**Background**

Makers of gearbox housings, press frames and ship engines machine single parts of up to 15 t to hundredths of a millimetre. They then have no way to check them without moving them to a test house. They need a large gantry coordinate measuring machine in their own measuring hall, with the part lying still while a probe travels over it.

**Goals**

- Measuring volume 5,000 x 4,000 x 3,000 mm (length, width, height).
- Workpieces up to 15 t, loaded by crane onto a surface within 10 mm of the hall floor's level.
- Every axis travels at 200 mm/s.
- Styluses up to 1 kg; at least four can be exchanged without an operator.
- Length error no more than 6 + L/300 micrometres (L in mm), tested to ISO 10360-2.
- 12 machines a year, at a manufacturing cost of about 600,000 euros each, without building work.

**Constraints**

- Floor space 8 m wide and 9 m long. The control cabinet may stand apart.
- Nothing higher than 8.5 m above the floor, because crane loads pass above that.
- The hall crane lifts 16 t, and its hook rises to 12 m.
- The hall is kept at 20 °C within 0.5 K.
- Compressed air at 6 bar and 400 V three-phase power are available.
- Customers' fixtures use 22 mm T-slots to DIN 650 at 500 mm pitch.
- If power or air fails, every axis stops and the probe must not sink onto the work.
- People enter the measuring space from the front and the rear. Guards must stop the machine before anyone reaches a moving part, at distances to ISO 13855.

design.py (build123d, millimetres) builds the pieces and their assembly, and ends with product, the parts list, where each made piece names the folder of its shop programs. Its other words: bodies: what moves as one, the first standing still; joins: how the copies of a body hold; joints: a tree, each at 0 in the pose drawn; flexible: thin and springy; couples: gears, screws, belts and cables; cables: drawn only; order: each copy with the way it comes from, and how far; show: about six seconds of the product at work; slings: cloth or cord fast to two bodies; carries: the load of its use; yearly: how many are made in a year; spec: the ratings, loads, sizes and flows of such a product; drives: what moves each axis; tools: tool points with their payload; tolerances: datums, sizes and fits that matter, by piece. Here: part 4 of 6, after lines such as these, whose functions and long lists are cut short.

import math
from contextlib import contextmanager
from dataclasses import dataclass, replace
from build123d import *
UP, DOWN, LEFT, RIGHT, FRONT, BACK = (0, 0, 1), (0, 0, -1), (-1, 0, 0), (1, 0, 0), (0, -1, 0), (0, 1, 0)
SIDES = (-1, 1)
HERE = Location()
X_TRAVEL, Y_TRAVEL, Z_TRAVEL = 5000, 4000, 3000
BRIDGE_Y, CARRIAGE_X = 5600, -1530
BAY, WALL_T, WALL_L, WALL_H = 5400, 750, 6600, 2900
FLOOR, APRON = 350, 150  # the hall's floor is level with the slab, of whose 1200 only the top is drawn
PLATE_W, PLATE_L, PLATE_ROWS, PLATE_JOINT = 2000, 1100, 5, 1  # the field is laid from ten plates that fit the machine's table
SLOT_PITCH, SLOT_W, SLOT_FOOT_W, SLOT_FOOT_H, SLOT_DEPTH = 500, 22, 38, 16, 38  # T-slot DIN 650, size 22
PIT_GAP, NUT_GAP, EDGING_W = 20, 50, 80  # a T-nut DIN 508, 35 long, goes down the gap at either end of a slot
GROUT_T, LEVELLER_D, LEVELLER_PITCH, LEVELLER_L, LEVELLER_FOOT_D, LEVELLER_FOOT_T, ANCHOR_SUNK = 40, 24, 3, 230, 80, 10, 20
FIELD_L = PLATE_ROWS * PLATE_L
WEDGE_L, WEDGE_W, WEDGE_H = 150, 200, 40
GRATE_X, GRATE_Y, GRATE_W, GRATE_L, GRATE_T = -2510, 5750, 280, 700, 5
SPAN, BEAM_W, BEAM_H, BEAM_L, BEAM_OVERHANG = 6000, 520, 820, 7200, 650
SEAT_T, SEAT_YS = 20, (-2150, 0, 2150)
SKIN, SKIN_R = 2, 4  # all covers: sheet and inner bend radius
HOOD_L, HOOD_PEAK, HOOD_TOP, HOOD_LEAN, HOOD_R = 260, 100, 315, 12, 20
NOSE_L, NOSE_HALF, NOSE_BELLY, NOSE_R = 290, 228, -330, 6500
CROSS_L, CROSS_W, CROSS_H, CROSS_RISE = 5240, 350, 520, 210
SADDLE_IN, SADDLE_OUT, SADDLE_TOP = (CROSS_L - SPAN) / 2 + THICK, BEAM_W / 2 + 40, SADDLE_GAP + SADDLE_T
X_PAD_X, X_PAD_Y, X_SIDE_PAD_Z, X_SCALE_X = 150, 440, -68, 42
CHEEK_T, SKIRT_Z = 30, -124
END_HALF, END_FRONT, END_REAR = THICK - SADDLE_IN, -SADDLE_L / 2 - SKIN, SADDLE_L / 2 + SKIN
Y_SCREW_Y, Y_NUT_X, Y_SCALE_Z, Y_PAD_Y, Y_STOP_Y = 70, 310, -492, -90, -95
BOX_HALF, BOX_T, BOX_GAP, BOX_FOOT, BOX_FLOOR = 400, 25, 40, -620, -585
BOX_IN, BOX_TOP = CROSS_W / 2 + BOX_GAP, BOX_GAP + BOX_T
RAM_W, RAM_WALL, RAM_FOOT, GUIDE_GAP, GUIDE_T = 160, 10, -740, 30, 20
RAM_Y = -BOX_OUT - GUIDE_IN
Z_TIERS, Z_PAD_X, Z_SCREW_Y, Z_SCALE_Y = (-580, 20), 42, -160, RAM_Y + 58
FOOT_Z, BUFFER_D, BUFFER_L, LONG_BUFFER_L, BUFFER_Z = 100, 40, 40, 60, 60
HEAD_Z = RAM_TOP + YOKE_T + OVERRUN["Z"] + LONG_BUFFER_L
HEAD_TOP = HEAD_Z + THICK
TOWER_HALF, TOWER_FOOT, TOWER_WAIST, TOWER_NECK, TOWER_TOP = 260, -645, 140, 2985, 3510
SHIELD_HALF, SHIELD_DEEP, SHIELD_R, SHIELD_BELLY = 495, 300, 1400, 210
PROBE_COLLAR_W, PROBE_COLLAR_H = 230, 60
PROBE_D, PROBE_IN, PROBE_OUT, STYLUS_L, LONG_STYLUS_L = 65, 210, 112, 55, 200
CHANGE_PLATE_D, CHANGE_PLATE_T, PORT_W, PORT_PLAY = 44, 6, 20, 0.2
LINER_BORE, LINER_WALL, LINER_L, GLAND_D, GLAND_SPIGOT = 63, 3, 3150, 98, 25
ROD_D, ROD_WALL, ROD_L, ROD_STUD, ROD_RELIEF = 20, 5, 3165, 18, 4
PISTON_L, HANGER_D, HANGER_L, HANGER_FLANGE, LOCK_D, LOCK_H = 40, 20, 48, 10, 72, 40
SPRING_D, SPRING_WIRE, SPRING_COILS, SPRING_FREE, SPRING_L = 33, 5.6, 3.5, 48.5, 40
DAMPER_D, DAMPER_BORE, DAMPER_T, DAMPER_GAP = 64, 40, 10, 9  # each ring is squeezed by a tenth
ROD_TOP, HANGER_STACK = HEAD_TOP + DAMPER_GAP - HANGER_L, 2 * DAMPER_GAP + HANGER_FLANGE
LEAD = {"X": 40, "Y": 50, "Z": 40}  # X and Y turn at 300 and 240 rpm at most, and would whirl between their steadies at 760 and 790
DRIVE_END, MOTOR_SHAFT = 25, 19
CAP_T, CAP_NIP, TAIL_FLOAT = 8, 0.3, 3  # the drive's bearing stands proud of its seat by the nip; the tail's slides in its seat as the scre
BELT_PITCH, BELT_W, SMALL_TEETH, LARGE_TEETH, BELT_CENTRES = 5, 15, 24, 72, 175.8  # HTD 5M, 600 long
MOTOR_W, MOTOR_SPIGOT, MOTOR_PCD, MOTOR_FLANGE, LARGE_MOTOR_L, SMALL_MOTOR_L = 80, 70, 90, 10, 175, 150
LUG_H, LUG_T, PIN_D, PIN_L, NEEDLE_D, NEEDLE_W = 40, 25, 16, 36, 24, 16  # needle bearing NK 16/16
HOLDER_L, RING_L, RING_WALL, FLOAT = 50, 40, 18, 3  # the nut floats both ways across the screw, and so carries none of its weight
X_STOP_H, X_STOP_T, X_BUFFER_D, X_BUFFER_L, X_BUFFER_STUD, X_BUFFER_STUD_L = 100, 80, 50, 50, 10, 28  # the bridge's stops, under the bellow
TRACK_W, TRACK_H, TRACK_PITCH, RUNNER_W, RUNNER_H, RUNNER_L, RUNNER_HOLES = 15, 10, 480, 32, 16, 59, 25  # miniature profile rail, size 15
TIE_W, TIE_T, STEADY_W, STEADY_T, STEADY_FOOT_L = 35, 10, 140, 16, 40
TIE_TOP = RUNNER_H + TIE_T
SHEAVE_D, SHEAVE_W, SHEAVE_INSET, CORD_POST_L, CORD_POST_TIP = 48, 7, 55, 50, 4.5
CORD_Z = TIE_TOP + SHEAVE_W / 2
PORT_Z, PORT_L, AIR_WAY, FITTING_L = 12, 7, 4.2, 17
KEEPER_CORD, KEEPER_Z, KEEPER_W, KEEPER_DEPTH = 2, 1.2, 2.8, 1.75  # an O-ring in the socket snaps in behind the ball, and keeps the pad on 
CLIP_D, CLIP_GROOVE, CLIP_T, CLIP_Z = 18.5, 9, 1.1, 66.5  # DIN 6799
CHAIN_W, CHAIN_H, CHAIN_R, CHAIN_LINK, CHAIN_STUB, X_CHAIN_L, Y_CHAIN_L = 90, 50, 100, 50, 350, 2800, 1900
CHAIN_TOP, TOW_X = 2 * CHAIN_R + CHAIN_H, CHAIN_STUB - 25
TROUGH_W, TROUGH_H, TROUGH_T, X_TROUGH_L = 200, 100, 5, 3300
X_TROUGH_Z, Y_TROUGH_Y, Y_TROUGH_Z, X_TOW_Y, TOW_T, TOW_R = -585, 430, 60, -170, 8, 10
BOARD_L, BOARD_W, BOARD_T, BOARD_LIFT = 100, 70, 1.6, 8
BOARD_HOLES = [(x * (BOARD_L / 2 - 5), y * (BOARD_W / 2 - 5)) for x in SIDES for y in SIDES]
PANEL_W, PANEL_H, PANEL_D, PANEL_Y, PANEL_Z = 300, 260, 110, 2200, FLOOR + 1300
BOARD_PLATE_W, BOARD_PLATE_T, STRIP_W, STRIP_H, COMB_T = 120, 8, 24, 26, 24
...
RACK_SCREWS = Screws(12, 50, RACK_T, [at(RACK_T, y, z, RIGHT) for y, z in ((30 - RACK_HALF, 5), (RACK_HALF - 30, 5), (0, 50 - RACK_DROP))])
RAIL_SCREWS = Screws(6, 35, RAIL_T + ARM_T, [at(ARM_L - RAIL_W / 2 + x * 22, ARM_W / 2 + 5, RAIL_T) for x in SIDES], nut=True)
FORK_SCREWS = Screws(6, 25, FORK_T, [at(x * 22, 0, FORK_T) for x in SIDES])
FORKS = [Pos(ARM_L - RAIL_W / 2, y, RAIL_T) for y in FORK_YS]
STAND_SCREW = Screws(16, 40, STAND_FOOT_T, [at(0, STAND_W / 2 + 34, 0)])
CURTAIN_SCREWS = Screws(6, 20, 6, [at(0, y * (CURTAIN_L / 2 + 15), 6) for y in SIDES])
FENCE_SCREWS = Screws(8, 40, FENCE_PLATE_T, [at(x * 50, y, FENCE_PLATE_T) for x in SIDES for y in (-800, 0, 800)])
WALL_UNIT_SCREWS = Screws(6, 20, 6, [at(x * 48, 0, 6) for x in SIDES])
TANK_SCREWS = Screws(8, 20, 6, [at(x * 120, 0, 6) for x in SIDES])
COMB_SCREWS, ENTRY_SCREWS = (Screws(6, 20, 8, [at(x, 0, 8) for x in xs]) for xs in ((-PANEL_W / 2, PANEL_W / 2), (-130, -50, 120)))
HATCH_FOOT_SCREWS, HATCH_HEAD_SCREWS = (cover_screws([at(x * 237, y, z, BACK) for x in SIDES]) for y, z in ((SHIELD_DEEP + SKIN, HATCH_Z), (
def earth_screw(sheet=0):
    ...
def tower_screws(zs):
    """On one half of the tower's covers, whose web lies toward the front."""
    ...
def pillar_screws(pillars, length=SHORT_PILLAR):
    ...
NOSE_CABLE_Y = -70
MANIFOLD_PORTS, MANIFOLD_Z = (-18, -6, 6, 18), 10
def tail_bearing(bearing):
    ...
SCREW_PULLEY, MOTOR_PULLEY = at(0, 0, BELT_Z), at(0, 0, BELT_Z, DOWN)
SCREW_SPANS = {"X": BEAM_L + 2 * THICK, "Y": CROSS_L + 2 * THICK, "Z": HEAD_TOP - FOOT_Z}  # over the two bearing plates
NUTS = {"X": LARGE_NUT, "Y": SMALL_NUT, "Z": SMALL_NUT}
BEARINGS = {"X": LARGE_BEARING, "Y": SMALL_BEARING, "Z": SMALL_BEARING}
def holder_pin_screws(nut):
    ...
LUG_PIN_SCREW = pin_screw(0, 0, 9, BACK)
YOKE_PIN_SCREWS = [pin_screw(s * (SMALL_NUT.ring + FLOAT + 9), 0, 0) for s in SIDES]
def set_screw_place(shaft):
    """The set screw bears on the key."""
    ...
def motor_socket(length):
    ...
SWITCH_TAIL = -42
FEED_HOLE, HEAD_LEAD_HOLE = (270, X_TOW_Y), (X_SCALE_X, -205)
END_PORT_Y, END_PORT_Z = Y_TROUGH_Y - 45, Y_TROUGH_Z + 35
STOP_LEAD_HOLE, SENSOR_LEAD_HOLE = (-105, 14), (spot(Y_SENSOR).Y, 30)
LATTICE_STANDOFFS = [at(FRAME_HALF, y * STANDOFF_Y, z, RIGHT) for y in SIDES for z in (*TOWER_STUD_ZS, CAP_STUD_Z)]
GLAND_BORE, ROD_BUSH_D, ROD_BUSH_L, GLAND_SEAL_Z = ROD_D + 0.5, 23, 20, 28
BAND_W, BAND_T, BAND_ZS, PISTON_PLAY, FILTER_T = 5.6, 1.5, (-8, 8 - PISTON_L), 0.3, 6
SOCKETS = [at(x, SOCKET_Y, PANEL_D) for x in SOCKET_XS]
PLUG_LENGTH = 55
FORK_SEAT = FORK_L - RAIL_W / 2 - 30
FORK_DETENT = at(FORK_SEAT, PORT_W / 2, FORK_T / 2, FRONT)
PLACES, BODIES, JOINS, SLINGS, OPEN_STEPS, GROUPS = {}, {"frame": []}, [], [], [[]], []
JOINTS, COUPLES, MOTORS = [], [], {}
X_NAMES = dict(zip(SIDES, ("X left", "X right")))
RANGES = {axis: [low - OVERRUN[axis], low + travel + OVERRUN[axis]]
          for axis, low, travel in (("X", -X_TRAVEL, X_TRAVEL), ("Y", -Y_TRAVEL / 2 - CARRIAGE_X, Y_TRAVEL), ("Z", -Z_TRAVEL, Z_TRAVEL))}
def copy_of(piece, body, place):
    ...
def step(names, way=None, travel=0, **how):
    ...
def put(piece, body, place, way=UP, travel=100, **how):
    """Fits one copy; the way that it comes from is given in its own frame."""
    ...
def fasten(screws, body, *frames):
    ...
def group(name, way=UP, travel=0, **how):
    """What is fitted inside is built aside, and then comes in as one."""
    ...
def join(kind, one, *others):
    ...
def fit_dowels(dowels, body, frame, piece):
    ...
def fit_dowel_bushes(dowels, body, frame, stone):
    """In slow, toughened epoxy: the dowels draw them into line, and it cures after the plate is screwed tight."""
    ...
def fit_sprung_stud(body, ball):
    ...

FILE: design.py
def fit_pads(pad, body, frame, places, nut_z, stud=None, sprung=False):
    """Of two opposed pads on X and Y, one stands on a solid stud and the other is sprung; the ram's all stand on solid studs."""
    # Each pad is lapped flat to 0.002 and its flow is checked after its graphite has been bonded in: bench work without a program
    for place in (frame * p for p in places):
        ball = place * Pos(0, 0, pad.seat)
        if sprung:
            fit_sprung_stud(body, ball)
        else:
            put((stud or pad.stud).name, body, ball, DOWN, 150)
        put(f"Lock nut M{pad.stud.d}", body, place * Pos(0, 0, nut_z), UP, 80)
        if sprung:
            put("E-clip", body, ball * Pos(0, 0, CLIP_Z), LEFT, 25)
        with group("air pad", heading(place, DOWN), 30):
            holder = put(f"Air pad {pad.d}", body, place)
            join("glue", put(f"Graphite face {pad.d}", body, place, DOWN, 20), holder)
            put("Air fitting", body, place * pad.port, UP, 20)
            put(f"Keeper ring {pad.stud.waist}", body, ball * Pos(0, 0, KEEPER_Z + KEEPER_W / 2), UP, 20)


def fit_manifold(body, place):
    put("Air manifold", body, place, UP, 40)
    fasten(MANIFOLD_SCREWS, body, place)


def fit_read_head(axis, body, place):
    if axis != "Z":
        put(f"{axis} head shim", body, place, DOWN, 50)
    put("Read head", body, place, DOWN, 50)
    fasten(HEAD_SCREWS[axis], body, place)


def fit_board(body, place):
    step([copy_of("Board spacer", body, place * Pos(x, y, 0)) for x, y in BOARD_HOLES], heading(place), 20)
    put("Sensor board", body, place * Pos(0, 0, BOARD_LIFT), UP, 40)
    fasten(BOARD_SCREWS, body, place)


def fit_earth(body, place, sheet=0):
    put("Earth block", body, place, UP, 20)
    fasten(earth_screw(sheet), body, place)


def fit_hatch_standoffs(screws, sheet):
    for place in screws.on(CARRIAGE).places:
        join("press", put("Short standoff", "carriage", place * at(0, 0, -SKIN, DOWN), DOWN, 30), sheet)


def fit_stop(axis, body, place):
    piece, buffer, seat, switch, screws = {"X": ("X stop block", "X buffer", X_STOP_BUFFER, X_STOP_SWITCH, X_STOP_SCREWS),
                                           "Y": ("Stop block", "Buffer", STOP_BUFFER, STOP_SWITCH, STOP_SCREWS)}[axis]
    with group("stop", UP, 120):
        put(piece, body, place)
        put(buffer, body, place * seat, UP, 40)
        put("Limit switch", body, place * switch, UP, 80)
    fasten(screws, body, place)


def fit_tie_bar(axis, name, way, track):
    """The rail, and the part of the steadies that lies under the slide."""
    steady, body, bar = STEADIES[axis], f"{name} steadies", track * ON_TRACK[axis]
    step([copy_of(f"{axis} steady rail", way, track), *[copy_of(f"{axis} steady runner", body, bar * p) for p in (HERE, *steady.ends)]], UP, 60)
    fasten(steady.track_screws, way, track)
    put("Cord post", way, track * WAY_POST, UP, 60)
    put(f"{axis} tie bar", body, bar)
    fasten(RUNNER_SCREWS, body, bar)
    for piece, screws, place in (("Steady foot", STEADY_FOOT_SCREWS, HERE), ("Cord sheave", SHEAVE_SCREW, Pos(-SHEAVE_INSET, 0, TIE_TOP))):
        step([copy_of(piece, body, bar * end * place) for end in steady.ends], UP, 60)
        fasten(screws.on(*steady.ends), body, bar)
    JOINTS.append({"name": body, "type": "slide", "on": way, "moves": body, "at": numbers(spot(bar, z=TRACK_H)), "axis": numbers(heading(bar, RIGHT)),
                   "range": [end / 2 for end in RANGES[axis]]})


def fit_cord_post(axis, name, slide, place):
    put("Cord post", slide, place, UP, 60)
    COUPLES.append({"follows": f"{name} steadies", "drive": axis, "ratio": 0.5, "cable": True})


def thread_on_steadies(axis, name, track):
    """Over the ends of the screw, before that is lowered into place."""
    steady, body = STEADIES[axis], f"{name} steadies"
    for place in (track * ON_TRACK[axis] * end * steady.axis for end in steady.ends):
        with group("steady", heading(place), SCREW_SPANS[axis]):
            upright = put(f"{steady.name} steady", body, place)
            bearing = join("glue", put(f"{steady.name} steady bearing", body, place * Pos(0, 0, STEADY_T / 2 - steady.w), UP, 30), upright)  # retaining compound
            join("press", put(f"{steady.name} steady bush", body, place * Pos(0, 0, -steady.bush_l / 2)), bearing)
    return STEADY_SCREWS.on(*steady.ends), body, track * ON_TRACK[axis]


def fit_screw(axis, name, driven, drive, gimbal, yoke=None):
    """The ball screw, and the gimbal round its nut. Without a yoke, the outer pins sit in two lugs."""
    nut, along = NUTS[axis], SCREW_SPANS[axis] + 200
    pair = step([copy_of(f"{axis} ball screw", f"{name} screw", drive), copy_of(f"{axis} ball nut", driven, gimbal)])
    with group("gimbal", heading(gimbal, DOWN), along):
        ring = put(f"{nut.name} gimbal ring", driven, gimbal)
        for way in (LEFT, RIGHT, FRONT, BACK):
            join("glue", put("Needle bearing", driven, gimbal * at(0, 0, 0, way) * Pos(0, 0, nut.ring - 1 - NEEDLE_W), UP, 30), ring)  # retaining compound
        holder = put(f"{nut.name} nut holder", driven, gimbal)
        for way in (FRONT, BACK):
            join("press", put("Gimbal pin", driven, gimbal * at(0, 0, 0, way) * Pos(0, 0, nut.ring + 1 - PIN_L), UP, 50), holder)
        fork = yoke and put("Ram yoke", driven, yoke, FRONT, 200)
        for lug in nut.lugs:
            seat = fork or put("Gimbal lug", driven, gimbal * lug, UP, 40)
            join("press", put("Gimbal pin", driven, gimbal * lug * Pos(0, 0, -FLOAT - RING_WALL + 1), UP, 60), seat)
        for place in holder_pin_screws(nut) + (YOKE_PIN_SCREWS if yoke else [lug * LUG_PIN_SCREW for lug in nut.lugs]):
            put("Set screw", driven, gimbal * place, UP, 30)
    fasten(nut.screws, driven, gimbal)
    return pair


def fit_bearing(axis, name, body, drive, tail):
    bearing, screw = BEARINGS[axis], f"{name} screw"
    rings, face, cap = (tail_bearing(bearing), Pos(0, 0, -TAIL_FLOAT), drive * Pos(0, 0, -CAP_NIP)) if tail else (bearing, Pos(0, 0, CAP_NIP), drive)
    step([copy_of(f"{rings.name} bearing outer ring", body, drive * face), copy_of(f"{rings.name} bearing inner ring", screw, drive * face)], heading(drive), 90)
    put(f"{bearing.name} shaft nut", screw, drive * face, UP, 70)
    put(f"{bearing.name} bearing cap", body, cap * Pos(0, 0, CAP_NIP), UP, 60)
    fasten(bearing.screws, body, cap)


def fit_pulley(size, shaft, body, place, way):
    put("Large key" if shaft == DRIVE_END else "Small key", body, place, RIGHT, 20)
    pulley = put(f"{size} pulley", body, place, way, 45)
    put("Set screw", body, place * set_screw_place(shaft), UP, 20)
    return pulley


def fit_drive(axis, name, body, drive, screw_and_nut):
    """Pulleys, motor and belt, and the joints by which they turn."""
    size, length = ("Small", SMALL_MOTOR_L) if axis == "Y" else ("Large", LARGE_MOTOR_L)
    pulley, band, seat = ("X", "X belt", drive * X_STOOL) if axis == "X" else ("Large", "Toothed belt", drive)
    mount, screws, motor = ("Motor plate", MOTOR_PLATE_SCREWS, seat * MOTOR_HUNG) if axis == "Z" else ("Motor stool", STOOL_SCREWS, seat * MOTOR_ON_STOOL)
    large = fit_pulley(pulley, DRIVE_END, f"{name} screw", drive * SCREW_PULLEY, UP)
    with group("motor", heading(drive), 220):
        MOTORS[name] = step([copy_of(f"{size} motor", body, motor), copy_of(f"{size} rotor", f"{name} rotor", motor)])
        small = fit_pulley("Small", MOTOR_SHAFT, f"{name} rotor", motor * MOTOR_PULLEY, DOWN)
        step([copy_of(mount, body, seat)], heading(motor), 120)
        fasten(MOTOR_SCREWS, body, motor)
    belt = put(band, body, drive * SCREW_PULLEY, travel=0, in_place="wound")
    fasten(screws, body, seat)
    put("Motor plug", body, motor * motor_socket(length), UP, 25)
    slide = {"X": BACK, "Y": RIGHT, "Z": UP}[axis]
    for part, place in (("screw", drive), ("rotor", motor)):
        JOINTS.append({"name": f"{name} {part}", "type": "hinge", "on": body, "moves": f"{name} {part}", "at": numbers(spot(place, z=-10)), "axis": slide})
    COUPLES.append({"follows": f"{name} screw", "drive": axis, "ratio": -360 / LEAD[axis], "between": screw_and_nut, "unit": True})
    COUPLES.append({"follows": f"{name} rotor", "drive": f"{name} screw", "between": [small, large], "belt": belt})


def fit_bellows(piece, place, fixed, moving, *ends):
    SLINGS.append([join("glue", put(piece, fixed, place, BACK, 600), *ends), fixed, moving])
    return SLINGS[-1][0]


def build_floor():
    """Each plate is levelled from above on its three screws; its anchors are run in loosely, and tightened when the grout has set."""
    foundation = put("Foundation", "frame", HERE)
    for place in PLATES:
        with group("floor plate", UP, 300):
            put("Floor plate", "frame", place)
            step([copy_of("Levelling screw", "frame", place * p) for p in LEVELLERS], DOWN, LEVELLER_L)
    fasten(PLATE_ANCHORS, "frame", *PLATES)
    put("Grout bed", "frame", HERE, travel=0, in_place="poured")
    for s in SIDES:
        join("glue", put("Long edging", "frame", at(s * (PLATE_W + PIT_GAP + EDGING_W / 2), FIELD_L / 2, FLOOR, UP, BACK)), foundation)
        join("glue", put("Short edging", "frame", Pos(0, FIELD_L / 2 + s * (FIELD_L / 2 + NUT_GAP + EDGING_W / 2), FLOOR)), foundation)
    join("rests", put("Floor grate", "frame", Pos(GRATE_X, GRATE_Y, FLOOR - GRATE_T)), foundation)


def build_guide_beam(s):
    seats, wedges = [BEAM[s] * p for p in SEATS[s]], []
    for place in seats:
        seat = put("Seat plate", "frame", place)
        fasten(SEAT_SCREWS, "frame", place)
        wedges += [join("rests", put("Levelling wedge", "frame", place * turn * Pos((BEAM_W - WEDGE_L) / 2, 0, SEAT_T)), seat) for turn in OUTWARD.values()]
    beam = join("rests", put("Guide beam", "frame", BEAM[s]), *wedges)
    for place in seats:
        put("Beam clamp", "frame", place, RIGHT, 200)
    fasten(CLAMP_BEAM_SCREW, "frame", *seats)
    fasten(CLAMP_FOOT_SCREW, "frame", *seats)
    for place in LEDGES:
        put("Bellows ledge", "frame", BEAM[s] * place, RIGHT)
    fasten(LEDGE_SCREWS.on(*LEDGES), "frame", BEAM[s])
    join("glue", put("X scale", "frame", BEAM[s] * Pos(s * X_SCALE_X, 0, 0) * X_TRACK), beam)
    put("Temperature sensor", "frame", BEAM[s] * X_SENSORS[s])
    fasten(SENSOR_SCREW, "frame", BEAM[s] * X_SENSORS[s])
    fit_tie_bar("X", X_NAMES[s], "frame", BEAM[s] * X_TRACK)
    for place in X_STOPS:
        fit_stop("X", "frame", BEAM[s] * place)
    return beam


def build_carriage_box():
    with group("carriage top", UP, 150):
        top = put("Carriage top", "carriage", CARRIAGE)
        fit_pads(TOP_PAD, "carriage", CARRIAGE, Y_TOP_PADS, BOX_TOP)
        fit_cord_post("Y", "Y", "carriage", CARRIAGE * CARRIAGE_POST)
        fit_manifold("carriage", CARRIAGE * CARRIAGE_MANIFOLD)
        fit_board("carriage", CARRIAGE * CARRIAGE_BOARD)
        fit_earth("carriage", CARRIAGE * CARRIAGE_EARTH)
        put("Brake valve", "carriage", CARRIAGE * BRAKE_VALVE)
        fasten(VALVE_SCREWS, "carriage", CARRIAGE * BRAKE_VALVE)
    for y, piece in zip(SIDES, ("Carriage front", "Carriage back")):
        with group(piece.lower(), (0, y, 0), 150):
            put(piece, "carriage", CARRIAGE)
            fit_pads(GUIDE_PAD, "carriage", CARRIAGE, Y_SIDE_PADS[y], BOX_TOP, sprung=y > 0)
            fit_manifold("carriage", CARRIAGE * Y_MANIFOLDS[y])
            if y < 0:
                fit_read_head("Y", "carriage", CARRIAGE * Y_HEAD)
                build_ram_guide()
        fit_dowels(BOX_TOP_DOWELS[y], "carriage", CARRIAGE, top)
        fasten(BOX_TOP_SCREWS[y], "carriage", CARRIAGE)
    with group("carriage floor", DOWN, 150):
        put("Carriage floor", "carriage", CARRIAGE)
        fit_pads(GUIDE_PAD, "carriage", CARRIAGE, Y_UNDER_PADS, BOX_TOP, sprung=True)
    for y in SIDES:
        fasten(BOX_FLOOR_SCREWS[y], "carriage", CARRIAGE)
    plates = [put("Bellows plate", "carriage", CARRIAGE * place, UP, 200) for place in BELLOWS_PLATES]
    fasten(BELLOWS_PLATE_SCREWS.on(*BELLOWS_PLATES), "carriage", CARRIAGE)
    return plates


def build_ram_guide():
    fit_pads(RAM_PAD, "carriage", CARRIAGE, Z_FACE_PADS[1], GUIDE_GAP + BOX_T)
    fit_manifold("carriage", CARRIAGE * Z_MANIFOLDS[1])
    for x, piece in zip(SIDES, ("Left guide side", "Right guide side")):
        with group("guide side", FRONT, 250):
            side = put(piece, "carriage", CARRIAGE)
            fit_pads(RAM_PAD, "carriage", CARRIAGE, Z_SIDE_PADS[x], GUIDE_GAP + GUIDE_T)
            if x > 0:
                fit_read_head("Z", "carriage", CARRIAGE * Z_HEAD)
        fit_dowels(GUIDE_REAR_DOWELS[x], "carriage", CARRIAGE, side)
        fasten(GUIDE_REAR_SCREWS[x], "carriage", CARRIAGE)
    with group("guide front", FRONT, 100):
        front = put("Guide front", "carriage", CARRIAGE)
        fit_pads(RAM_PAD, "carriage", CARRIAGE, Z_FACE_PADS[-1], GUIDE_GAP + GUIDE_T)
        fit_manifold("carriage", CARRIAGE * Z_MANIFOLDS[-1])
    for x in SIDES:
        fit_dowels(GUIDE_FRONT_DOWELS[x], "carriage", CARRIAGE, front)
        fasten(GUIDE_FRONT_SCREWS[x], "carriage", CARRIAGE)


def build_end_carriage(s, beam):
    saddle = BRIDGE * SADDLES[s]
    fit_dowel_bushes(CROSSBEAM_DOWELS[s], "bridge", BRIDGE, beam)
    with group("end carriage", (s, 0, 0), 200):
        base = put("Saddle", "bridge", saddle)
        for place in GUSSETS:
            put("Gusset", "bridge", saddle * place)
        fit_dowels(GUSSET_DOWEL.on(*GUSSETS), "bridge", saddle, base)
        fasten(GUSSET_FOOT_SCREWS.on(*GUSSETS), "bridge", saddle)
        fit_pads(LIFT_PAD, "bridge", saddle, X_LIFT_PADS, SADDLE_TOP)
        fit_manifold("bridge", saddle * X_MANIFOLD)
        fit_read_head("X", "bridge", saddle * X_HEAD)
        fit_cord_post("X", X_NAMES[s], "bridge", saddle * SADDLE_POSTS[s])
        plate = put("Left end plate" if s < 0 else "Right end plate", "bridge", BRIDGE * Pos(s * CROSS_L / 2, 0, 0), (-s, 0, 0))
        fit_dowels(SADDLE_DOWELS, "bridge", saddle, base)
        fasten(SADDLE_SCREWS, "bridge", saddle)
        fasten(GUSSET_BACK_SCREWS.on(*GUSSETS), "bridge", saddle)
        if s < 0:
            put("Guide cheek", "bridge", saddle, RIGHT)
            fit_dowels(CHEEK_DOWELS, "bridge", saddle, base)
            fasten(CHEEK_SCREWS, "bridge", saddle)
            fit_pads(GUIDE_PAD, "bridge", saddle, X_SIDE_PADS[1], SADDLE_OUT + CHEEK_T - BEAM_W / 2, sprung=True)
            fit_pads(GUIDE_PAD, "bridge", saddle, X_SIDE_PADS[-1], END_HALF - BEAM_W / 2, LONG_STUD)
            fit_manifold("bridge", saddle * BRIDGE_MANIFOLD)
            fit_board("bridge", saddle * BRIDGE_BOARD)
            fit_earth("bridge", saddle * BRIDGE_EARTH)
    fit_dowels(CROSSBEAM_DOWELS[s], "bridge", BRIDGE, plate)
    fasten(CROSSBEAM_SCREWS[s], "bridge", BRIDGE)
    return plate

def build_bridge():
    with group("bridge", UP, 700):
        beam = put("Crossbeam", "bridge", BRIDGE)
        join("glue", put("Y scale", "bridge", BRIDGE * at(0, -CROSS_W / 2, Y_SCALE_Z, FRONT)), beam)
        put("Temperature sensor", "bridge", BRIDGE * Y_SENSOR)
        fasten(SENSOR_SCREW, "bridge", BRIDGE * Y_SENSOR)
        for place in Y_STOPS:
            fit_stop("Y", "bridge", BRIDGE * place)
        fit_tie_bar("Y", "Y", "bridge", BRIDGE * Y_TRACK)
        bellows_plates = build_carriage_box()
        with group("Y screw", UP, 250):
            screw = fit_screw("Y", "Y", "carriage", BRIDGE * Y_DRIVES[-1], CARRIAGE * Y_GIMBAL)
            steady_screws = thread_on_steadies("Y", "Y", BRIDGE * Y_TRACK)
        fasten(*steady_screws)
        fasten(LUG_SCREWS.on(*SMALL_NUT.lugs), "carriage", CARRIAGE * Y_GIMBAL)
        end_plates = [build_end_carriage(s, beam) for s in SIDES]
        for s in SIDES:
            fit_bearing("Y", "Y", "bridge", BRIDGE * Y_DRIVES[s], tail=s > 0)
    return screw, dict(zip(SIDES, zip(end_plates, bellows_plates)))


def build_x_drive(s, beam):
    name, gimbal, ends = X_NAMES[s], BRIDGE * SADDLES[s] * X_GIMBAL, [BEAM[s] * end for end in BEAM_ENDS]
    with group("X screw", UP, 500):
        screw = fit_screw("X", name, "bridge", ends[0] * X_DRIVE, gimbal)
        steady_screws = thread_on_steadies("X", name, BEAM[s] * X_TRACK)
    fasten(*steady_screws)
    fasten(LUG_SCREWS.on(*LARGE_NUT.lugs), "bridge", gimbal)
    for end in ends:
        fit_dowel_bushes(DRIVE_PLATE_DOWELS, "frame", end, beam)
        fit_dowels(DRIVE_PLATE_DOWELS, "frame", end, put("Drive plate", "frame", end, FRONT, 150))
        fasten(DRIVE_PLATE_SCREWS, "frame", end)
        fit_bearing("X", name, "frame", end * X_DRIVE, tail=end is ends[1])
    fit_earth("frame", ends[0] * DRIVE_EARTH)
    fit_drive("X", name, "frame", ends[0] * X_DRIVE, screw)


def build_counterbalance():
    yoke, rod = CARRIAGE * YOKE, CARRIAGE * Pos(0, RAM_Y, ROD_TOP - ROD_L)
    with group("counterbalance", UP, LINER_L + 300):
        with group("piston"):
            put("Piston", "carriage", rod)
            put("Piston seal", "carriage", rod * Pos(0, 0, -PISTON_L / 2), DOWN, 40)
            put("Piston glide ring", "carriage", rod * Pos(0, 0, -PISTON_L / 2), DOWN, 40)
            for z in BAND_ZS:
                put("Guide band", "carriage", rod * Pos(0, 0, z), travel=0, in_place="wound")
            put("Piston rod", "carriage", rod, UP, 40)  # thread sealant locks and seals both its ends
        liner = put("Cylinder liner", "ram", yoke * Pos(0, 0, GLAND_SPIGOT - LINER_L), UP, LINER_L + 100)
        with group("gland", UP, 100):
            gland = join("glue", put("Cylinder gland", "ram", yoke), liner)  # retaining compound
            for piece in ("Rod seal", "Rod glide ring"):
                put(piece, "ram", yoke * Pos(0, 0, GLAND_SEAL_Z), DOWN, 40)
            join("press", put("Rod bush", "ram", yoke, DOWN, 30), gland)
        join("glue", put("Liner filter", "ram", yoke * Pos(0, 0, GLAND_SPIGOT - LINER_L), DOWN, 20), liner)
    fasten(GLAND_SCREWS, "ram", yoke)
    put("Ram brake", "ram", yoke)
    fasten(LOCK_SCREWS, "ram", yoke)


def hang_piston_rod():
    """On a coil spring, between two soft rings, so that the rod follows the ram and doesn't push it aside."""
    seat = CARRIAGE * HANGER_SEAT
    put("Hanger spring", "carriage", seat * Pos(0, 0, DAMPER_GAP - SPRING_L))
    put("Damper ring", "carriage", seat)
    put("Rod hanger", "carriage", seat * Pos(0, 0, DAMPER_GAP - HANGER_L), UP, 150)
    put("Hanger fitting", "carriage", CARRIAGE * HANGER_PORT, UP, 40)
    put("Damper ring", "carriage", CARRIAGE * HANGER_PORT)
    step([copy_of("Hanger spacer", "carriage", seat * p * Pos(0, 0, -HANGER_SCREWS.grip)) for p in HANGER_SCREWS.places], UP, 60)
    put("Small bearing cap", "carriage", seat * Pos(0, 0, HANGER_STACK))
    fasten(HANGER_SCREWS, "carriage", seat)


def build_z_axis():
    yoke, end, tower = CARRIAGE * YOKE, CARRIAGE * RAM_END, CARRIAGE * TOWER
    with group("ram", UP, 1100):
        ram = put("Ram", "ram", end)
        join("glue", put("Temperature sensor", "ram", yoke * Z_SENSOR), ram)
        for place in (yoke, end * at(0, 0, 0, DOWN)):
            fit_dowels(PLUG_DOWELS, "ram", place, join("glue", put("Ram plug", "ram", place), ram))  # toughened epoxy, which also beds the pins
        join("glue", put("Z scale", "ram", CARRIAGE * Z_HEAD * Pos(Z_TRAVEL / 2, 0, 0)), ram)
    for place in POSTS:
        put("Tower post", "carriage", CARRIAGE * place)
    with group("tower foot", UP, Z_TRAVEL + 200):
        foot = put("Tower foot", "carriage", CARRIAGE * Pos(0, 0, FOOT_Z))
        put("Buffer", "carriage", CARRIAGE * Z_BUFFERS[0], UP, 40)
        put("Limit switch", "carriage", CARRIAGE * Z_SWITCHES[0], UP, 80)
        with group("Z screw", UP, 150):
            screw = fit_screw("Z", "Z", "ram", CARRIAGE * Z_DRIVE, yoke * Z_GIMBAL, yoke)
        fit_bearing("Z", "Z", "carriage", CARRIAGE * Z_TAIL, tail=True)
    fit_dowels(FOOT_DOWELS, "carriage", CARRIAGE, foot)
    fasten(FOOT_SCREWS, "carriage", CARRIAGE)
    fasten(POST_SCREWS, "carriage", CARRIAGE)
    fasten(PLUG_SCREWS, "ram", yoke)
    build_counterbalance()
    with group("lattice", UP, HEAD_TOP + 100):
        sides = [put("Lattice side", "carriage", tower * turn, RIGHT) for turn in OUTWARD.values()]
        for turn in OUTWARD.values():
            join("weld", put("Lattice face", "carriage", tower * turn, BACK), *sides)  # TIG, stitched
        for side, turn in zip(sides, OUTWARD.values()):
            for place in LATTICE_STANDOFFS:
                join("press", put("Standoff", "carriage", tower * turn * place, DOWN, 30), side)
    with group("tower head", UP, 200):
        put("Tower head", "carriage", CARRIAGE * Pos(0, 0, HEAD_Z))
        put("Long buffer", "carriage", CARRIAGE * Z_BUFFERS[1], UP, 40)
        put("Limit switch", "carriage", CARRIAGE * Z_SWITCHES[1], UP, 80)
    for screws in LATTICE_SCREWS.values():
        fasten(screws.on(*OUTWARD.values()), "carriage", tower)
    hang_piston_rod()
    put("Balance regulator", "carriage", CARRIAGE * BALANCE_VALVE)
    fasten(VALVE_SCREWS, "carriage", CARRIAGE * BALANCE_VALVE)
    fit_bearing("Z", "Z", "carriage", CARRIAGE * Z_DRIVE, tail=False)
    fit_drive("Z", "Z", "carriage", CARRIAGE * Z_DRIVE, screw)


def build_cable_ways():
    put("X trough", "frame", BEAM[-1] * X_TROUGH, FRONT, 300)
    fasten(X_TROUGH_SCREWS, "frame", BEAM[-1] * X_TROUGH)
    fit_earth("frame", BEAM[-1] * X_TROUGH * TROUGH_EARTH, TROUGH_T)
    for place in TROUGH_ENDS.values():
        put("Trough bracket", "bridge", BRIDGE * place, LEFT)
        fasten(TROUGH_WALL_SCREWS, "bridge", BRIDGE * place)
    put("Y trough", "bridge", BRIDGE * Y_TROUGH, BACK, 300)
    fasten(TROUGH_FLOOR_SCREWS, "bridge", BRIDGE * TROUGH_ENDS[-1])
    step([copy_of("Shoulder screw", "bridge", p * Pos(0, 0, -TROUGH_T)) for p in TROUGH_FLOOR_SCREWS.on(BRIDGE * TROUGH_ENDS[1]).places], UP, 40)
    for axis, fixed, moving, chain, length in (("X", "frame", "bridge", BEAM[-1] * X_CHAIN, X_CHAIN_L), ("Y", "bridge", "carriage", CARRIAGE * Y_CHAIN, Y_CHAIN_L)):
        put(f"{axis} chain run", fixed, chain, UP, 120)
        fasten(CHAIN_END_SCREWS, fixed, chain * Pos(length, 0, 0))
        put("Chain bend", moving, chain, LEFT, 150)
        fasten(CHAIN_TOW_SCREWS, moving, chain)
    for s, place in PANELS.items():
        for piece, seat, screws in (("Board plate", PANEL_BOARD, BOARD_PLATE_SCREWS), ("Guard terminals", GUARD_STRIP, STRIP_SCREWS),
                                    ("Lower cable entry", CABLE_ENTRIES[0], ENTRY_SCREWS), ("Upper cable entry", CABLE_ENTRIES[1], ENTRY_SCREWS)):
            put(piece, "frame", place * seat)
            fasten(screws, "frame", place * seat)
        fit_board("frame", place * PANEL_BOARD)
        with group("connector panel", heading(place), 150):
            put("Connector panel", "frame", place)
            fit_earth("frame", place * PANEL_EARTH, SKIN)
            y_and_z = ["Motor socket" if s < 0 else "Blanking plug"] * 2
            for piece, socket in zip(("Motor socket", *y_and_z, "Supply socket", "Guard socket"), SOCKETS):
                put(piece, "frame", place * socket, UP, 30)
                put("Panel nut", "frame", place * socket * at(0, 0, -SKIN, DOWN), UP, 30)
        fasten(PANEL_SCREWS, "frame", place)
    for piece, places, screws in (("Air service unit", [AIR_UNIT], WALL_UNIT_SCREWS), ("Air receiver", [AIR_TANK], TANK_SCREWS), ("Cable comb", COMBS, COMB_SCREWS),
                                  ("Stop button", [*STOP_BUTTONS.values(), *REAR_BUTTONS.values()], WALL_UNIT_SCREWS), ("Pendant holder", [PENDANT], WALL_UNIT_SCREWS),
                                  ("Guard fence", FENCES, FENCE_SCREWS), ("Light curtain", CURTAINS.values(), CURTAIN_SCREWS)):
        for place in places:
            put(piece, "frame", place)
            fasten(screws, "frame", place)
    join("rests", put("Pendant", "frame", PENDANT, BACK), "Pendant holder-1")
    for k, place in enumerate(WORK_SENSORS.values(), 1):
        join("magnet", put("Workpiece sensor", "frame", place), f"Floor plate-{k * PLATE_ROWS}")


def close_carriage():
    with group("back cover", path=[[0, 15, 0], [0, 0, -950]]):
        fit_hatch_standoffs(HATCH_FOOT_SCREWS, put("Back cover", "carriage", CARRIAGE))
    fasten(pillar_screws(BACK_PILLARS), "carriage", CARRIAGE)
    put("Service hatch", "carriage", CARRIAGE, UP, 250)
    fasten(HATCH_FOOT_SCREWS, "carriage", CARRIAGE)
    fasten(HATCH_HEAD_SCREWS, "carriage", CARRIAGE)


def build_beam_covers(s):
    cover = BRIDGE * Pos(s * SPAN / 2, 0, 0)
    if s < 0:
        put("X tow arm", "bridge", BRIDGE * SADDLES[s], RIGHT)
        fasten(X_TOW_SCREWS, "bridge", BRIDGE * SADDLES[s])
        put("Cable clamp", "bridge", BRIDGE * SADDLES[s], RIGHT)
        fasten(CLEAT_SCREWS, "bridge", BRIDGE * SADDLES[s])
    with group("end cover", UP, 700):
        hood = put("End cover", "bridge", cover)
        join("weld", put("End cover side", "bridge", cover * Pos(s * (END_HALF + SKIN / 2), 0, 0), (s, 0, 0)), hood)  # TIG, ground flush
    fasten(END_COVER_SCREWS, "bridge", BRIDGE * SADDLES[s])
    with group("collar", DOWN, 600):
        collar = put("Beam collar", "bridge", BRIDGE * COLLARS[s])
        join("weld", put("Collar floor", "bridge", BRIDGE * COLLARS[s], DOWN), collar)
    fasten(COLLAR_SCREWS, "bridge", BRIDGE * COLLARS[s])
    for piece, end in zip(("Front bellows", "Rear bellows"), (BEAM[s] * p for p in BEAM_ENDS)):
        pleats = fit_bellows(piece, end * at(0, 0, 0, BACK, LEFT), "frame", "bridge", hood)
        with group("end cap", heading(end, FRONT), HOOD_L + NOSE_L + 20):
            plate = join("glue", put("Cap plate", "frame", end), pleats)
            peak = join("weld", put("Cap hood", "frame", end, UP, 500), plate)  # TIG, ground flush
            nose = join("weld", put("Nose front", "frame", end, FRONT, 150), plate)
            for side in ("Left nose side", "Right nose side"):
                join("weld", put(side, "frame", end, FRONT, NOSE_L + 20), nose, plate)
            join("weld", put("Hood face", "frame", end, UP, 500), peak)
        fasten(END_CAP_SCREWS, "frame", end)


def build_carriage_covers(bellows_ends):
    tower = CARRIAGE * TOWER
    for s, piece in zip(SIDES, ("Left bellows", "Right bellows")):
        fit_bellows(piece, BRIDGE * at(s * CROSS_L / 2, Y_SCREW_Y, 0, (-s, 0, 0), (0, -s, 0)), "bridge", "carriage", *bellows_ends[s])
    for piece, places in (("Short pillar", WING_PILLARS[-1] + WING_PILLARS[1] + BACK_PILLARS + PAN_PILLARS), ("Long pillar", SIDE_PILLARS[-1] + SIDE_PILLARS[1])):
        for place in places:
            put(piece, "carriage", CARRIAGE * place, UP, 80)
    for s, piece in zip(SIDES, ("Tower back", "Tower front")):
        with group("tower cover", (0, -s, 0), 300):
            cover = put(piece, "carriage", tower * OUTWARD[s])
            if s < 0:
                fit_hatch_standoffs(HATCH_HEAD_SCREWS, cover)
            else:
                put("Beacon", "carriage", tower * BEACON, UP, 30)
                put("Panel nut", "carriage", tower * BEACON * at(0, 0, -SKIN, DOWN), UP, 30)
        fasten(tower_screws(TOWER_STUD_ZS), "carriage", tower * OUTWARD[s])
    with group("tower cap", UP, 600):
        halves = [put("Tower cap half", "carriage", tower * turn, FRONT) for turn in OUTWARD.values()]
        join("weld", *halves)  # TIG, ground flush
        join("weld", put("Tower lid", "carriage", tower * Pos(0, 0, TOWER_TOP - SKIN)), *halves)
    fasten(tower_screws([CAP_STUD_Z]).on(*OUTWARD.values()), "carriage", tower)
    put("Belly pan", "carriage", CARRIAGE, DOWN, 250)
    fasten(pillar_screws(PAN_PILLARS), "carriage", CARRIAGE)
    put("Guide cover", "carriage", tower, FRONT, 300)
    fasten(pillar_screws(SIDE_PILLARS[-1] + SIDE_PILLARS[1], LONG_PILLAR), "carriage", CARRIAGE)
    put("Y tow arm", "carriage", CARRIAGE)
    fasten(Y_TOW_SCREWS, "carriage", CARRIAGE)
    for s in SIDES:
        side = CARRIAGE * OUTWARD[s]
        with group("shield half", path=[[s * 200, 0, 0], [0, 0, 800]]):
            flank = put("Shield flank", "carriage", side)
            roof = join("weld", put("Shield roof", "carriage", side), flank)  # TIG, ground flush
            for y in SIDES:
                join("weld", put("Shield wing", "carriage", side * Pos(0, y * (SHIELD_DEEP - SKIN / 2), 0), (0, y, 0)), flank, roof)
    fasten(pillar_screws(WING_PILLARS[-1] + WING_PILLARS[1]), "carriage", CARRIAGE)


def build_probing():
    end = CARRIAGE * RAM_END
    put("Probe collar", "ram", end, DOWN)
    fasten(PLUG_SCREWS, "ram", end * at(0, 0, 0, DOWN))
    head = put("Probe head", "ram", end * Pos(0, 0, -PROBE_COLLAR_H), DOWN, PROBE_IN + 20)
    fasten(PROBE_SCREWS, "ram", end)
    join("clamp", put("Stylus", "ram", end * Pos(0, 0, -PROBE_COLLAR_H - PROBE_OUT), DOWN, 20), head)
    with group("rack", RIGHT, 100):
        plate = put("Rack plate", "frame", RACK)
        for y in ARM_YS:
            join("weld", put("Rack arm", "frame", RACK * Pos(0, y, 0), RIGHT), plate)  # MAG
    fasten(RACK_SCREWS, "frame", RACK)
    put("Rack rail", "frame", RACK)
    fasten(RAIL_SCREWS, "frame", *[RACK * Pos(0, y, 0) for y in ARM_YS])
    for k, place in enumerate(RACK * p for p in FORKS):
        fork = put("Rack fork", "frame", place)
        fasten(FORK_SCREWS, "frame", place)
        if k:  # the first port belongs to the stylus in use
            join("rests", put("Long stylus", "frame", place * Pos(FORK_SEAT, 0, FORK_T + CHANGE_PLATE_T), RIGHT), fork)
        put("Ball plunger", "frame", place * FORK_DETENT, DOWN, 40)
    bolts = STAND_SCREW.on(*OUTWARD.values()).on(STAND)
    for place in bolts.places:
        put("T-nut", "frame", place * Pos(0, 0, SLOT_FOOT_H - SLOT_DEPTH - STAND_FOOT_T), travel=0, path=[[0, round(FIELD_L + NUT_GAP / 2 - spot(place).Y), 0], [0, 0, 100]])
    with group("stand", UP, 100):
        inset, turns = (STAND_W - STAND_TUBE) / 2, [STAND * Rot(0, 0, 90 * k) for k in range(4)]
        top = put("Stand top", "frame", STAND * Pos(0, 0, STAND_H))
        legs = [join("weld", put("Stand leg", "frame", turn * Pos(-inset, -inset, 0), DOWN), top) for turn in turns]  # MAG
        for k, turn in enumerate(turns):
            for z in (160, STAND_H - 50):
                join("weld", put("Stand rail", "frame", turn * at(STAND_TUBE / 2 - inset, -inset, z, RIGHT, FRONT), RIGHT), legs[k], legs[(k + 1) % 4])
        for turn, pair in zip(OUTWARD.values(), (legs[:2], legs[2:])):
            join("weld", put("Stand foot", "frame", STAND * turn, DOWN), *pair)
    fasten(bolts, "frame", HERE)
    put("Reference sphere", "frame", STAND * Pos(0, 0, STAND_H + STAND_TOP_T))


def build_machine():
    build_floor()
    beams = {s: build_guide_beam(s) for s in SIDES}
    y_screw, bellows_ends = build_bridge()
    for s in SIDES:
        build_x_drive(s, beams[s])
    fit_drive("Y", "Y", "bridge", BRIDGE * Y_DRIVES[-1], y_screw)
    build_z_axis()
    for s in SIDES:
        build_beam_covers(s)
    build_carriage_covers(bellows_ends)
    build_cable_ways()
    close_carriage()
    build_probing()


build_machine()

# ---------------------------------------------------------------- Cables and hoses

CABLES = []  # ties and clips hold them to walls, troughs and lattice; these are left off
SERVO, BUS, LEAD_WIRE, EARTH, LINK = (11, "orange plastic"), (9, "green plastic"), (4, "black plastic"), (5, "#a8c020 plastic"), (1.5, "red plastic")
MAIN_HOSE, CARRIAGE_HOSE, FEED_HOSE, PAD_HOSE = ((d, "blue plastic") for d in (10, 8, 6, 4))
GUARD_LEAD, CORD = (6, "yellow plastic"), (1.5, "steel")


def via(body, frame, *points):
    """Corners of a cable's way; a fourth number is the radius there."""
    return [(body, spot(frame, *p[:3]), p[3] if len(p) > 3 else 0) for p in points]


def lay(kind, corners):
    """Lays a cable in straight runs, with bends of 3.5 diameters."""
    d, finish = kind
    ways = [(b[1] - a[1]).normalized() for a, b in zip(corners, corners[1:])]
    runs = [(b[1] - a[1]).length * (0.95 if k in (0, len(ways) - 1) else 0.495) for k, (a, b) in enumerate(zip(corners, corners[1:]))]
    through = [[corners[0][0], numbers(corners[0][1]), numbers(ways[0])]]
    for k, (body, point, radius) in enumerate(corners[1:-1]):
        a, b = ways[k:k + 2]
        back = min(max((radius or 3.5 * d) * math.tan(math.radians(a.get_angle(b)) / 2), d), *runs[k:k + 2])
        through += [[body, numbers(point - a * back), numbers(a)], [body, numbers(point + b * back), numbers(b)]]
    CABLES.append({"d": d, "finish": finish, "through": through + [[corners[-1][0], numbers(corners[-1][1]), numbers(ways[-1])]]})


def terminal(body, board, k, rise, aside=0):
    return via(body, board * Pos(aside, 0, 0), (*TERMINALS[k], rise), (*TERMINALS[k], BOARD_LIFT + BOARD_T + 1))


def panel_terminal(s, k, z):
    return terminal("frame", PANELS[s] * PANEL_BOARD, k, z - BOARD_PLATE_T)


def link(body, board, k):
    """A plug with wire links closes the limit loops at the end of the bus."""
    lay(LINK, terminal(body, board, k, 30, -5)[::-1] + terminal(body, board, k, 30, 5))


def earth(body, place, way, side):
    return via(body, place, (way * EARTH_WAY, side * 40, EARTH_H / 2), (way * EARTH_WAY, side * 2, EARTH_H / 2))


def panel_earth(s, way):
    return earth("frame", PANELS[s] * PANEL_EARTH, way, -1)[::-1] + via("frame", PANELS[s], *[(way * EARTH_WAY, y, RISER_Z) for y in (60, PANEL_H)])


def behind(panel, k, z=RISER_Z):
    return via("frame", panel * SOCKETS[k], (0, 0, -12), (0, 0, z - PANEL_D))


def plug(body, motor, length):
    return via(body, motor * motor_socket(length), (0, 0, PLUG_LENGTH + 45), (0, 0, PLUG_LENGTH))


def port(body, manifold, k, side):
    return via(body, manifold, (MANIFOLD_PORTS[k], side * 12, MANIFOLD_Z), (MANIFOLD_PORTS[k], side * Z_PAD_X, MANIFOLD_Z))


def inlet(body, manifold, reach=44):
    return via(body, manifold, (36 + reach, 0, MANIFOLD_Z), (36, 0, MANIFOLD_Z))


def feed_pads(body, frame, manifold, pads):
    """A hose from the manifold to each (pad, place, corners on the way)."""
    for side in SIDES:
        near = [p for p in pads if (spot(manifold.inverse() * p[1]).Y > 1) == (side > 0)]
        near.sort(key=lambda p: spot(manifold.inverse() * p[1]).X)
        for k, (pad, place, corners) in enumerate(near):
            mouth = via(body, frame * place * pad.port, (0, 0, FITTING_L + 30), (0, 0, FITTING_L))
            lay(PAD_HOSE, port(body, frame * manifold, k, side) + via(body, frame, *corners) + mouth)


def through_chain(fixed, moving, chain, length, lane):
    low, high = CHAIN_H / 2, CHAIN_TOP - CHAIN_H / 2
    return via(fixed, chain, (length, lane, low)) + via(moving, chain, (-CHAIN_R, lane, low, CHAIN_R), (-CHAIN_R, lane, high, CHAIN_R))


def lay_frame_cables(s):
    """From a wall's connector panel to its motor, switches and the guide beam's sensor."""
    panel, beam, end = PANELS[s], BEAM[s], BEAM_L / 2 - NOSE_CABLE_Y
    under = -BEAM_H - 32

    def over_wall(x, y, start):
        """Up from the panel, along the wall's top and into the nose at that end."""
        rise = spot(beam.inverse() * Pos(start[-1][1]))
        return start + via("frame", beam, (rise.X, rise.Y, under), (s * 400, rise.Y + y * 150, under), (s * 400, y * 2500, under), (x, y * 2850, under), (x, y * end, under))

    front = beam * BEAM_ENDS[0]
    lay(SERVO, over_wall(-142, -1, behind(panel, 0)) + via("frame", beam, (-142, -end, -500)) + plug("frame", front * X_DRIVE * X_STOOL * MOTOR_ON_STOOL, LARGE_MOTOR_L))
    lay(EARTH, over_wall(140, -1, panel_earth(s, -1)) + via("frame", beam, (140, -end, -100)) + earth("frame", front * DRIVE_EARTH, -1, -1))
    lay(BUS, behind(panel, 3, BUS_Z) + panel_terminal(s, 0, BUS_Z))
    for k, y, stop in zip((4, 5), SIDES, X_STOPS):
        lay(LEAD_WIRE, over_wall(150, y, panel_terminal(s, k, LEAD_Z)[::-1]) + via("frame", beam, (150, y * end, BUFFER_Z))
            + via("frame", beam * stop * X_STOP_SWITCH, (0, 0, -X_STOP_T - 40), (0, 0, SWITCH_TAIL)))
    lay(LEAD_WIRE, over_wall(158, -1, panel_terminal(s, 6, LEAD_Z)[::-1]) + via("frame", beam, (158, -end, 10), (158, 200 - end, 4))
        + via("frame", beam * X_SENSORS[s], (end - 350, 0, 4), (15, 0, 4)))
    if s > 0:
        link("frame", panel * PANEL_BOARD, 1)

def lay_guard_cables(s):
    """Each guard has a lead of its own, with both its channels, to the terminals; from there one cable takes them all to the guard socket."""
    panel, strip = PANELS[s], PANELS[s] * GUARD_STRIP

    def along_floor(start, x, z, lane):
        """Down to the foot of the wall, round its end and up to the panel."""
        corner, foot = start[-1][1], FLOOR + 9 + 7 * lane
        drop = [(corner.X, corner.Y, foot)] if corner.Z > foot + 20 else []
        return start + via("frame", HERE, *drop, (s * (BAY / 2 + WALL_T + z), corner.Y, foot)) + via("frame", panel, (x, foot - PANEL_Z, z))

    def to_strip(k, start):
        lay(GUARD_LEAD, start + via("frame", panel, (GUARD_XS[k], spot(GUARD_STRIP).Y - STRIP_W / 2, GUARD_Z)))

    to_strip(0, via("frame", STOP_BUTTONS[s], (0, -34, GUARD_Z), (0, -200, GUARD_Z)) + via("frame", panel, (GUARD_XS[0], -200, GUARD_Z)))
    starts = [via("frame", Pos(spot(CURTAINS[s, y], z=30)), (0, 0, -CURTAIN_L / 2)) for y in SIDES] + [via("frame", REAR_BUTTONS[s], (0, -34, 40))]
    starts[0] += via("frame", Pos(spot(CURTAINS[s, -1], z=30)), *[(0, y, -FENCE_H / 2 - 20) for y in (0, FENCE_L)])  # back to the wall under the fence
    if s < 0:
        starts.append(via("frame", PENDANT, (0, -104, 48)))  # of its 12 m of spiral lead only the shortest way is drawn
        to_strip(5, via("frame", AIR_UNIT, (35, -20, 12), (100, -20, 12)) + via("frame", panel, (GUARD_XS[5], -330, 12), (GUARD_XS[5], -250, GUARD_Z)))
    for k, start in enumerate(starts, 1):
        to_strip(k, along_floor(start, GUARD_XS[k], GUARD_Z, k))
    lay(BUS, behind(panel, 4, 66) + via("frame", strip, (0, 0, 58), (0, 0, STRIP_H)))
    sensor = via("frame", WORK_SENSORS[s], (15, 0, 4), (WALL_L + 70 - spot(WORK_SENSORS[s]).Y, 0, 4))
    lay(LEAD_WIRE, along_floor(sensor, WORK_LEAD_X, LEAD_Z, 0) + via("frame", panel, (WORK_LEAD_X, 0, LEAD_Z)) + panel_terminal(s, 7, LEAD_Z))


def lay_cords(axis, name, way, track, slide, post):
    reach, r = STEADIES[axis].span / 2 - SHEAVE_INSET, SHEAVE_D / 2
    for s in SIDES:
        sheave = via(f"{name} steadies", track * ON_TRACK[axis], *[(s * (reach + r), y * r, CORD_Z, r) for y in SIDES])
        lay(CORD, via(slide, post, (0, 0, 0)) + sheave + via(way, track * WAY_POST, (0, 0, 0)))


def lay_trunk():
    """Y motor, Z motor, sensor bus, earth and air: up the left wall, through the X chain, and on through the Y chain."""
    panel, saddle, x_chain, y_chain = PANELS[-1], BRIDGE * SADDLES[-1], BEAM[-1] * X_CHAIN, CARRIAGE * Y_CHAIN
    high = CHAIN_TOP - CHAIN_H / 2

    def to_trough(start, lane):
        rise = spot(x_chain.inverse() * Pos(start[-1][1]))
        return start + via("frame", x_chain, (rise.X, rise.Y, CHAIN_H / 2), (X_CHAIN_L + 350, lane, CHAIN_H / 2))

    def to_saddle(lane, y, top):
        return (through_chain("frame", "bridge", x_chain, X_CHAIN_L, lane) + via("bridge", x_chain, (TOW_X + y - X_TOW_Y, lane, high))
                + via("bridge", saddle, (TRUNK_X, y, -200), (TRUNK_X, y, top)))

    def to_bridge(start, lane, y, top):
        return to_trough(start, lane) + to_saddle(lane, y, top)

    def to_carriage(lane, x):
        turn = CARRIAGE_X - TOW_X + Y_CHAIN_L + 120
        return (via("bridge", BRIDGE, (-3200, END_PORT_Y - lane, END_PORT_Z), (-2500, END_PORT_Y - lane, END_PORT_Z), (turn, END_PORT_Y - lane, spot(Y_CHAIN).Z + CHAIN_H / 2))
                + via("bridge", y_chain, (Y_CHAIN_L + 120, lane, CHAIN_H / 2)) + through_chain("bridge", "carriage", y_chain, Y_CHAIN_L, lane)
                + via("carriage", y_chain, (TOW_X + x, lane, high)))

    level, tow = END_PORT_Z + CROSS_RISE, spot(Y_CHAIN).Z + high
    lay(SERVO, to_bridge(behind(panel, 1), -24, TRUNK_YS[0], 457) + plug("bridge", BRIDGE * Y_DRIVES[-1] * MOTOR_ON_STOOL, SMALL_MOTOR_L))
    lay(SERVO, to_bridge(behind(panel, 2), -11, TRUNK_YS[1], level) + to_carriage(22, 170)
        + via("carriage", CARRIAGE, (170, 25, tow), (170, 25, 82), (170, -130, 82), (170, -130, 300), (BELT_CENTRES, -302, 900))
        + plug("carriage", CARRIAGE * Z_DRIVE * MOTOR_HUNG, LARGE_MOTOR_L))
    lay(BUS, to_bridge(panel_terminal(-1, 1, BUS_Z)[::-1], 24, TRUNK_YS[3], 170) + terminal("bridge", saddle * BRIDGE_BOARD, 0, 70))
    lay(BUS, terminal("bridge", saddle * BRIDGE_BOARD, 1, level - SADDLE_TOP)[::-1] + to_carriage(-8, 120) + terminal("carriage", CARRIAGE * CARRIAGE_BOARD, 0, tow - BOX_TOP))
    trough_earth = BEAM[-1] * X_TROUGH * TROUGH_EARTH
    lay(EARTH, to_trough(panel_earth(-1, 1), 82) + earth("frame", trough_earth, 1, -1))
    lay(EARTH, earth("frame", trough_earth, -1, 1)[::-1] + via("frame", x_chain, (X_CHAIN_L + 40, -1, CHAIN_H / 2)) + to_saddle(-1, TRUNK_YS[4], 200)
        + earth("bridge", saddle * BRIDGE_EARTH, 1, 1))
    onward = earth("bridge", saddle * BRIDGE_EARTH, -1, 1)[::-1] + via("bridge", saddle * BRIDGE_EARTH, (-EARTH_WAY, 40, level - SADDLE_TOP))
    lay(EARTH, onward + to_carriage(-22, 190) + via("carriage", CARRIAGE, (190, 250, tow)) + earth("carriage", CARRIAGE * CARRIAGE_EARTH, -1, 1))
    lay(MAIN_HOSE, via("frame", AIR_UNIT, (35, 0, 42), (120, 0, 42)) + via("frame", AIR_TANK, (0, -300, 110), (0, -220, 110)))
    riser = via("frame", AIR_TANK, (0, 220, 110), (0, 300, 110)) + via("frame", panel, (HOSE_X, 300, RISER_Z))
    lay(MAIN_HOSE, to_bridge(riser, 8, TRUNK_YS[2], 160) + via("bridge", saddle, (292, TRUNK_YS[2], 160)) + inlet("bridge", saddle * BRIDGE_MANIFOLD, 30))
    lay(CARRIAGE_HOSE, port("bridge", saddle * BRIDGE_MANIFOLD, 0, -1) + via("bridge", saddle, (182, -82, level)) + to_carriage(7, 90)
        + via("carriage", CARRIAGE, (90, 230, tow), (-150, 230, tow)) + inlet("carriage", CARRIAGE * CARRIAGE_MANIFOLD))


def lay_bridge_cables():
    left, level = BRIDGE * SADDLES[-1], END_PORT_Z + CROSS_RISE
    board = left * BRIDGE_BOARD

    def across(y):
        return via("bridge", BRIDGE, *[(x, END_PORT_Y - y, END_PORT_Z) for x in (2800, -3100)])

    def through_end(s, hole):
        return via("bridge", BRIDGE, *[(s * x, *hole) for x in (2595, 2800)])

    def over_tie_bar(y, aside):
        return [(x, X_TOW_Y + y * aside, 44) for x in (100, -60)]

    for s in SIDES:
        saddle = BRIDGE * SADDLES[s]
        pads = [(LIFT_PAD, p, [*over_tie_bar(y, 60), (-X_PAD_X, X_TOW_Y + y * 75, PORT_Z)] if spot(p).X < 0 else []) for y, p in zip(sorted(2 * SIDES), X_LIFT_PADS)]
        if s < 0:
            pads += [(GUIDE_PAD, p, [*(over_tie_bar(y, 50) if x < 0 else []), (x * 280, X_TOW_Y + y * 50, 44), (x * 280, X_TOW_Y + y * 50, X_SIDE_PAD_Z)])
                     for x in SIDES for y, p in zip(SIDES, X_SIDE_PADS[x])]
        feed_pads("bridge", saddle, X_MANIFOLD, pads)
        supply = via("bridge", saddle, (*FEED_HOLE, 125))
        head = via("bridge", saddle * X_HEAD, (22, 0, 20)) + via("bridge", saddle, (*HEAD_LEAD_HOLE, 20), (*HEAD_LEAD_HOLE, 130), (130, HEAD_LEAD_HOLE[1], 130))
        if s > 0:
            supply += via("bridge", saddle, (FEED_HOLE[0], 170, 125), (FEED_HOLE[0], 170, level)) + across(32) + via("bridge", left, (194, -82, level))
            head += via("bridge", saddle, (130, 170, 130), (130, 170, level)) + across(38)
        lay(FEED_HOSE, inlet("bridge", saddle * X_MANIFOLD)[::-1] + supply + port("bridge", left * BRIDGE_MANIFOLD, 2 - s, -1)[::-1])
        lay(LEAD_WIRE, head + terminal("bridge", board, 2 + (s > 0), 150 if s > 0 else 60))
        switch = via("bridge", BRIDGE * Y_STOPS[s > 0] * STOP_SWITCH, (0, 0, SWITCH_TAIL), (0, 0, SWITCH_TAIL - 25))
        lay(LEAD_WIRE, switch + through_end(s, STOP_LEAD_HOLE) + via("bridge", BRIDGE, (s * 2800, 120, 20)) + (across(43) if s > 0 else []) + terminal("bridge", board, 4 + (s > 0), 150))
        lay_cords("X", X_NAMES[s], "frame", BEAM[s] * X_TRACK, "bridge", saddle * SADDLE_POSTS[s])
    sensor = via("bridge", BRIDGE * Y_SENSOR, (15, 0, 4), (CROSS_L / 2 - 80, 0, 4))
    lay(LEAD_WIRE, sensor + through_end(-1, SENSOR_LEAD_HOLE) + terminal("bridge", board, 6, 150))
    lay_cords("Y", "Y", "bridge", BRIDGE * Y_TRACK, "carriage", CARRIAGE * CARRIAGE_POST)
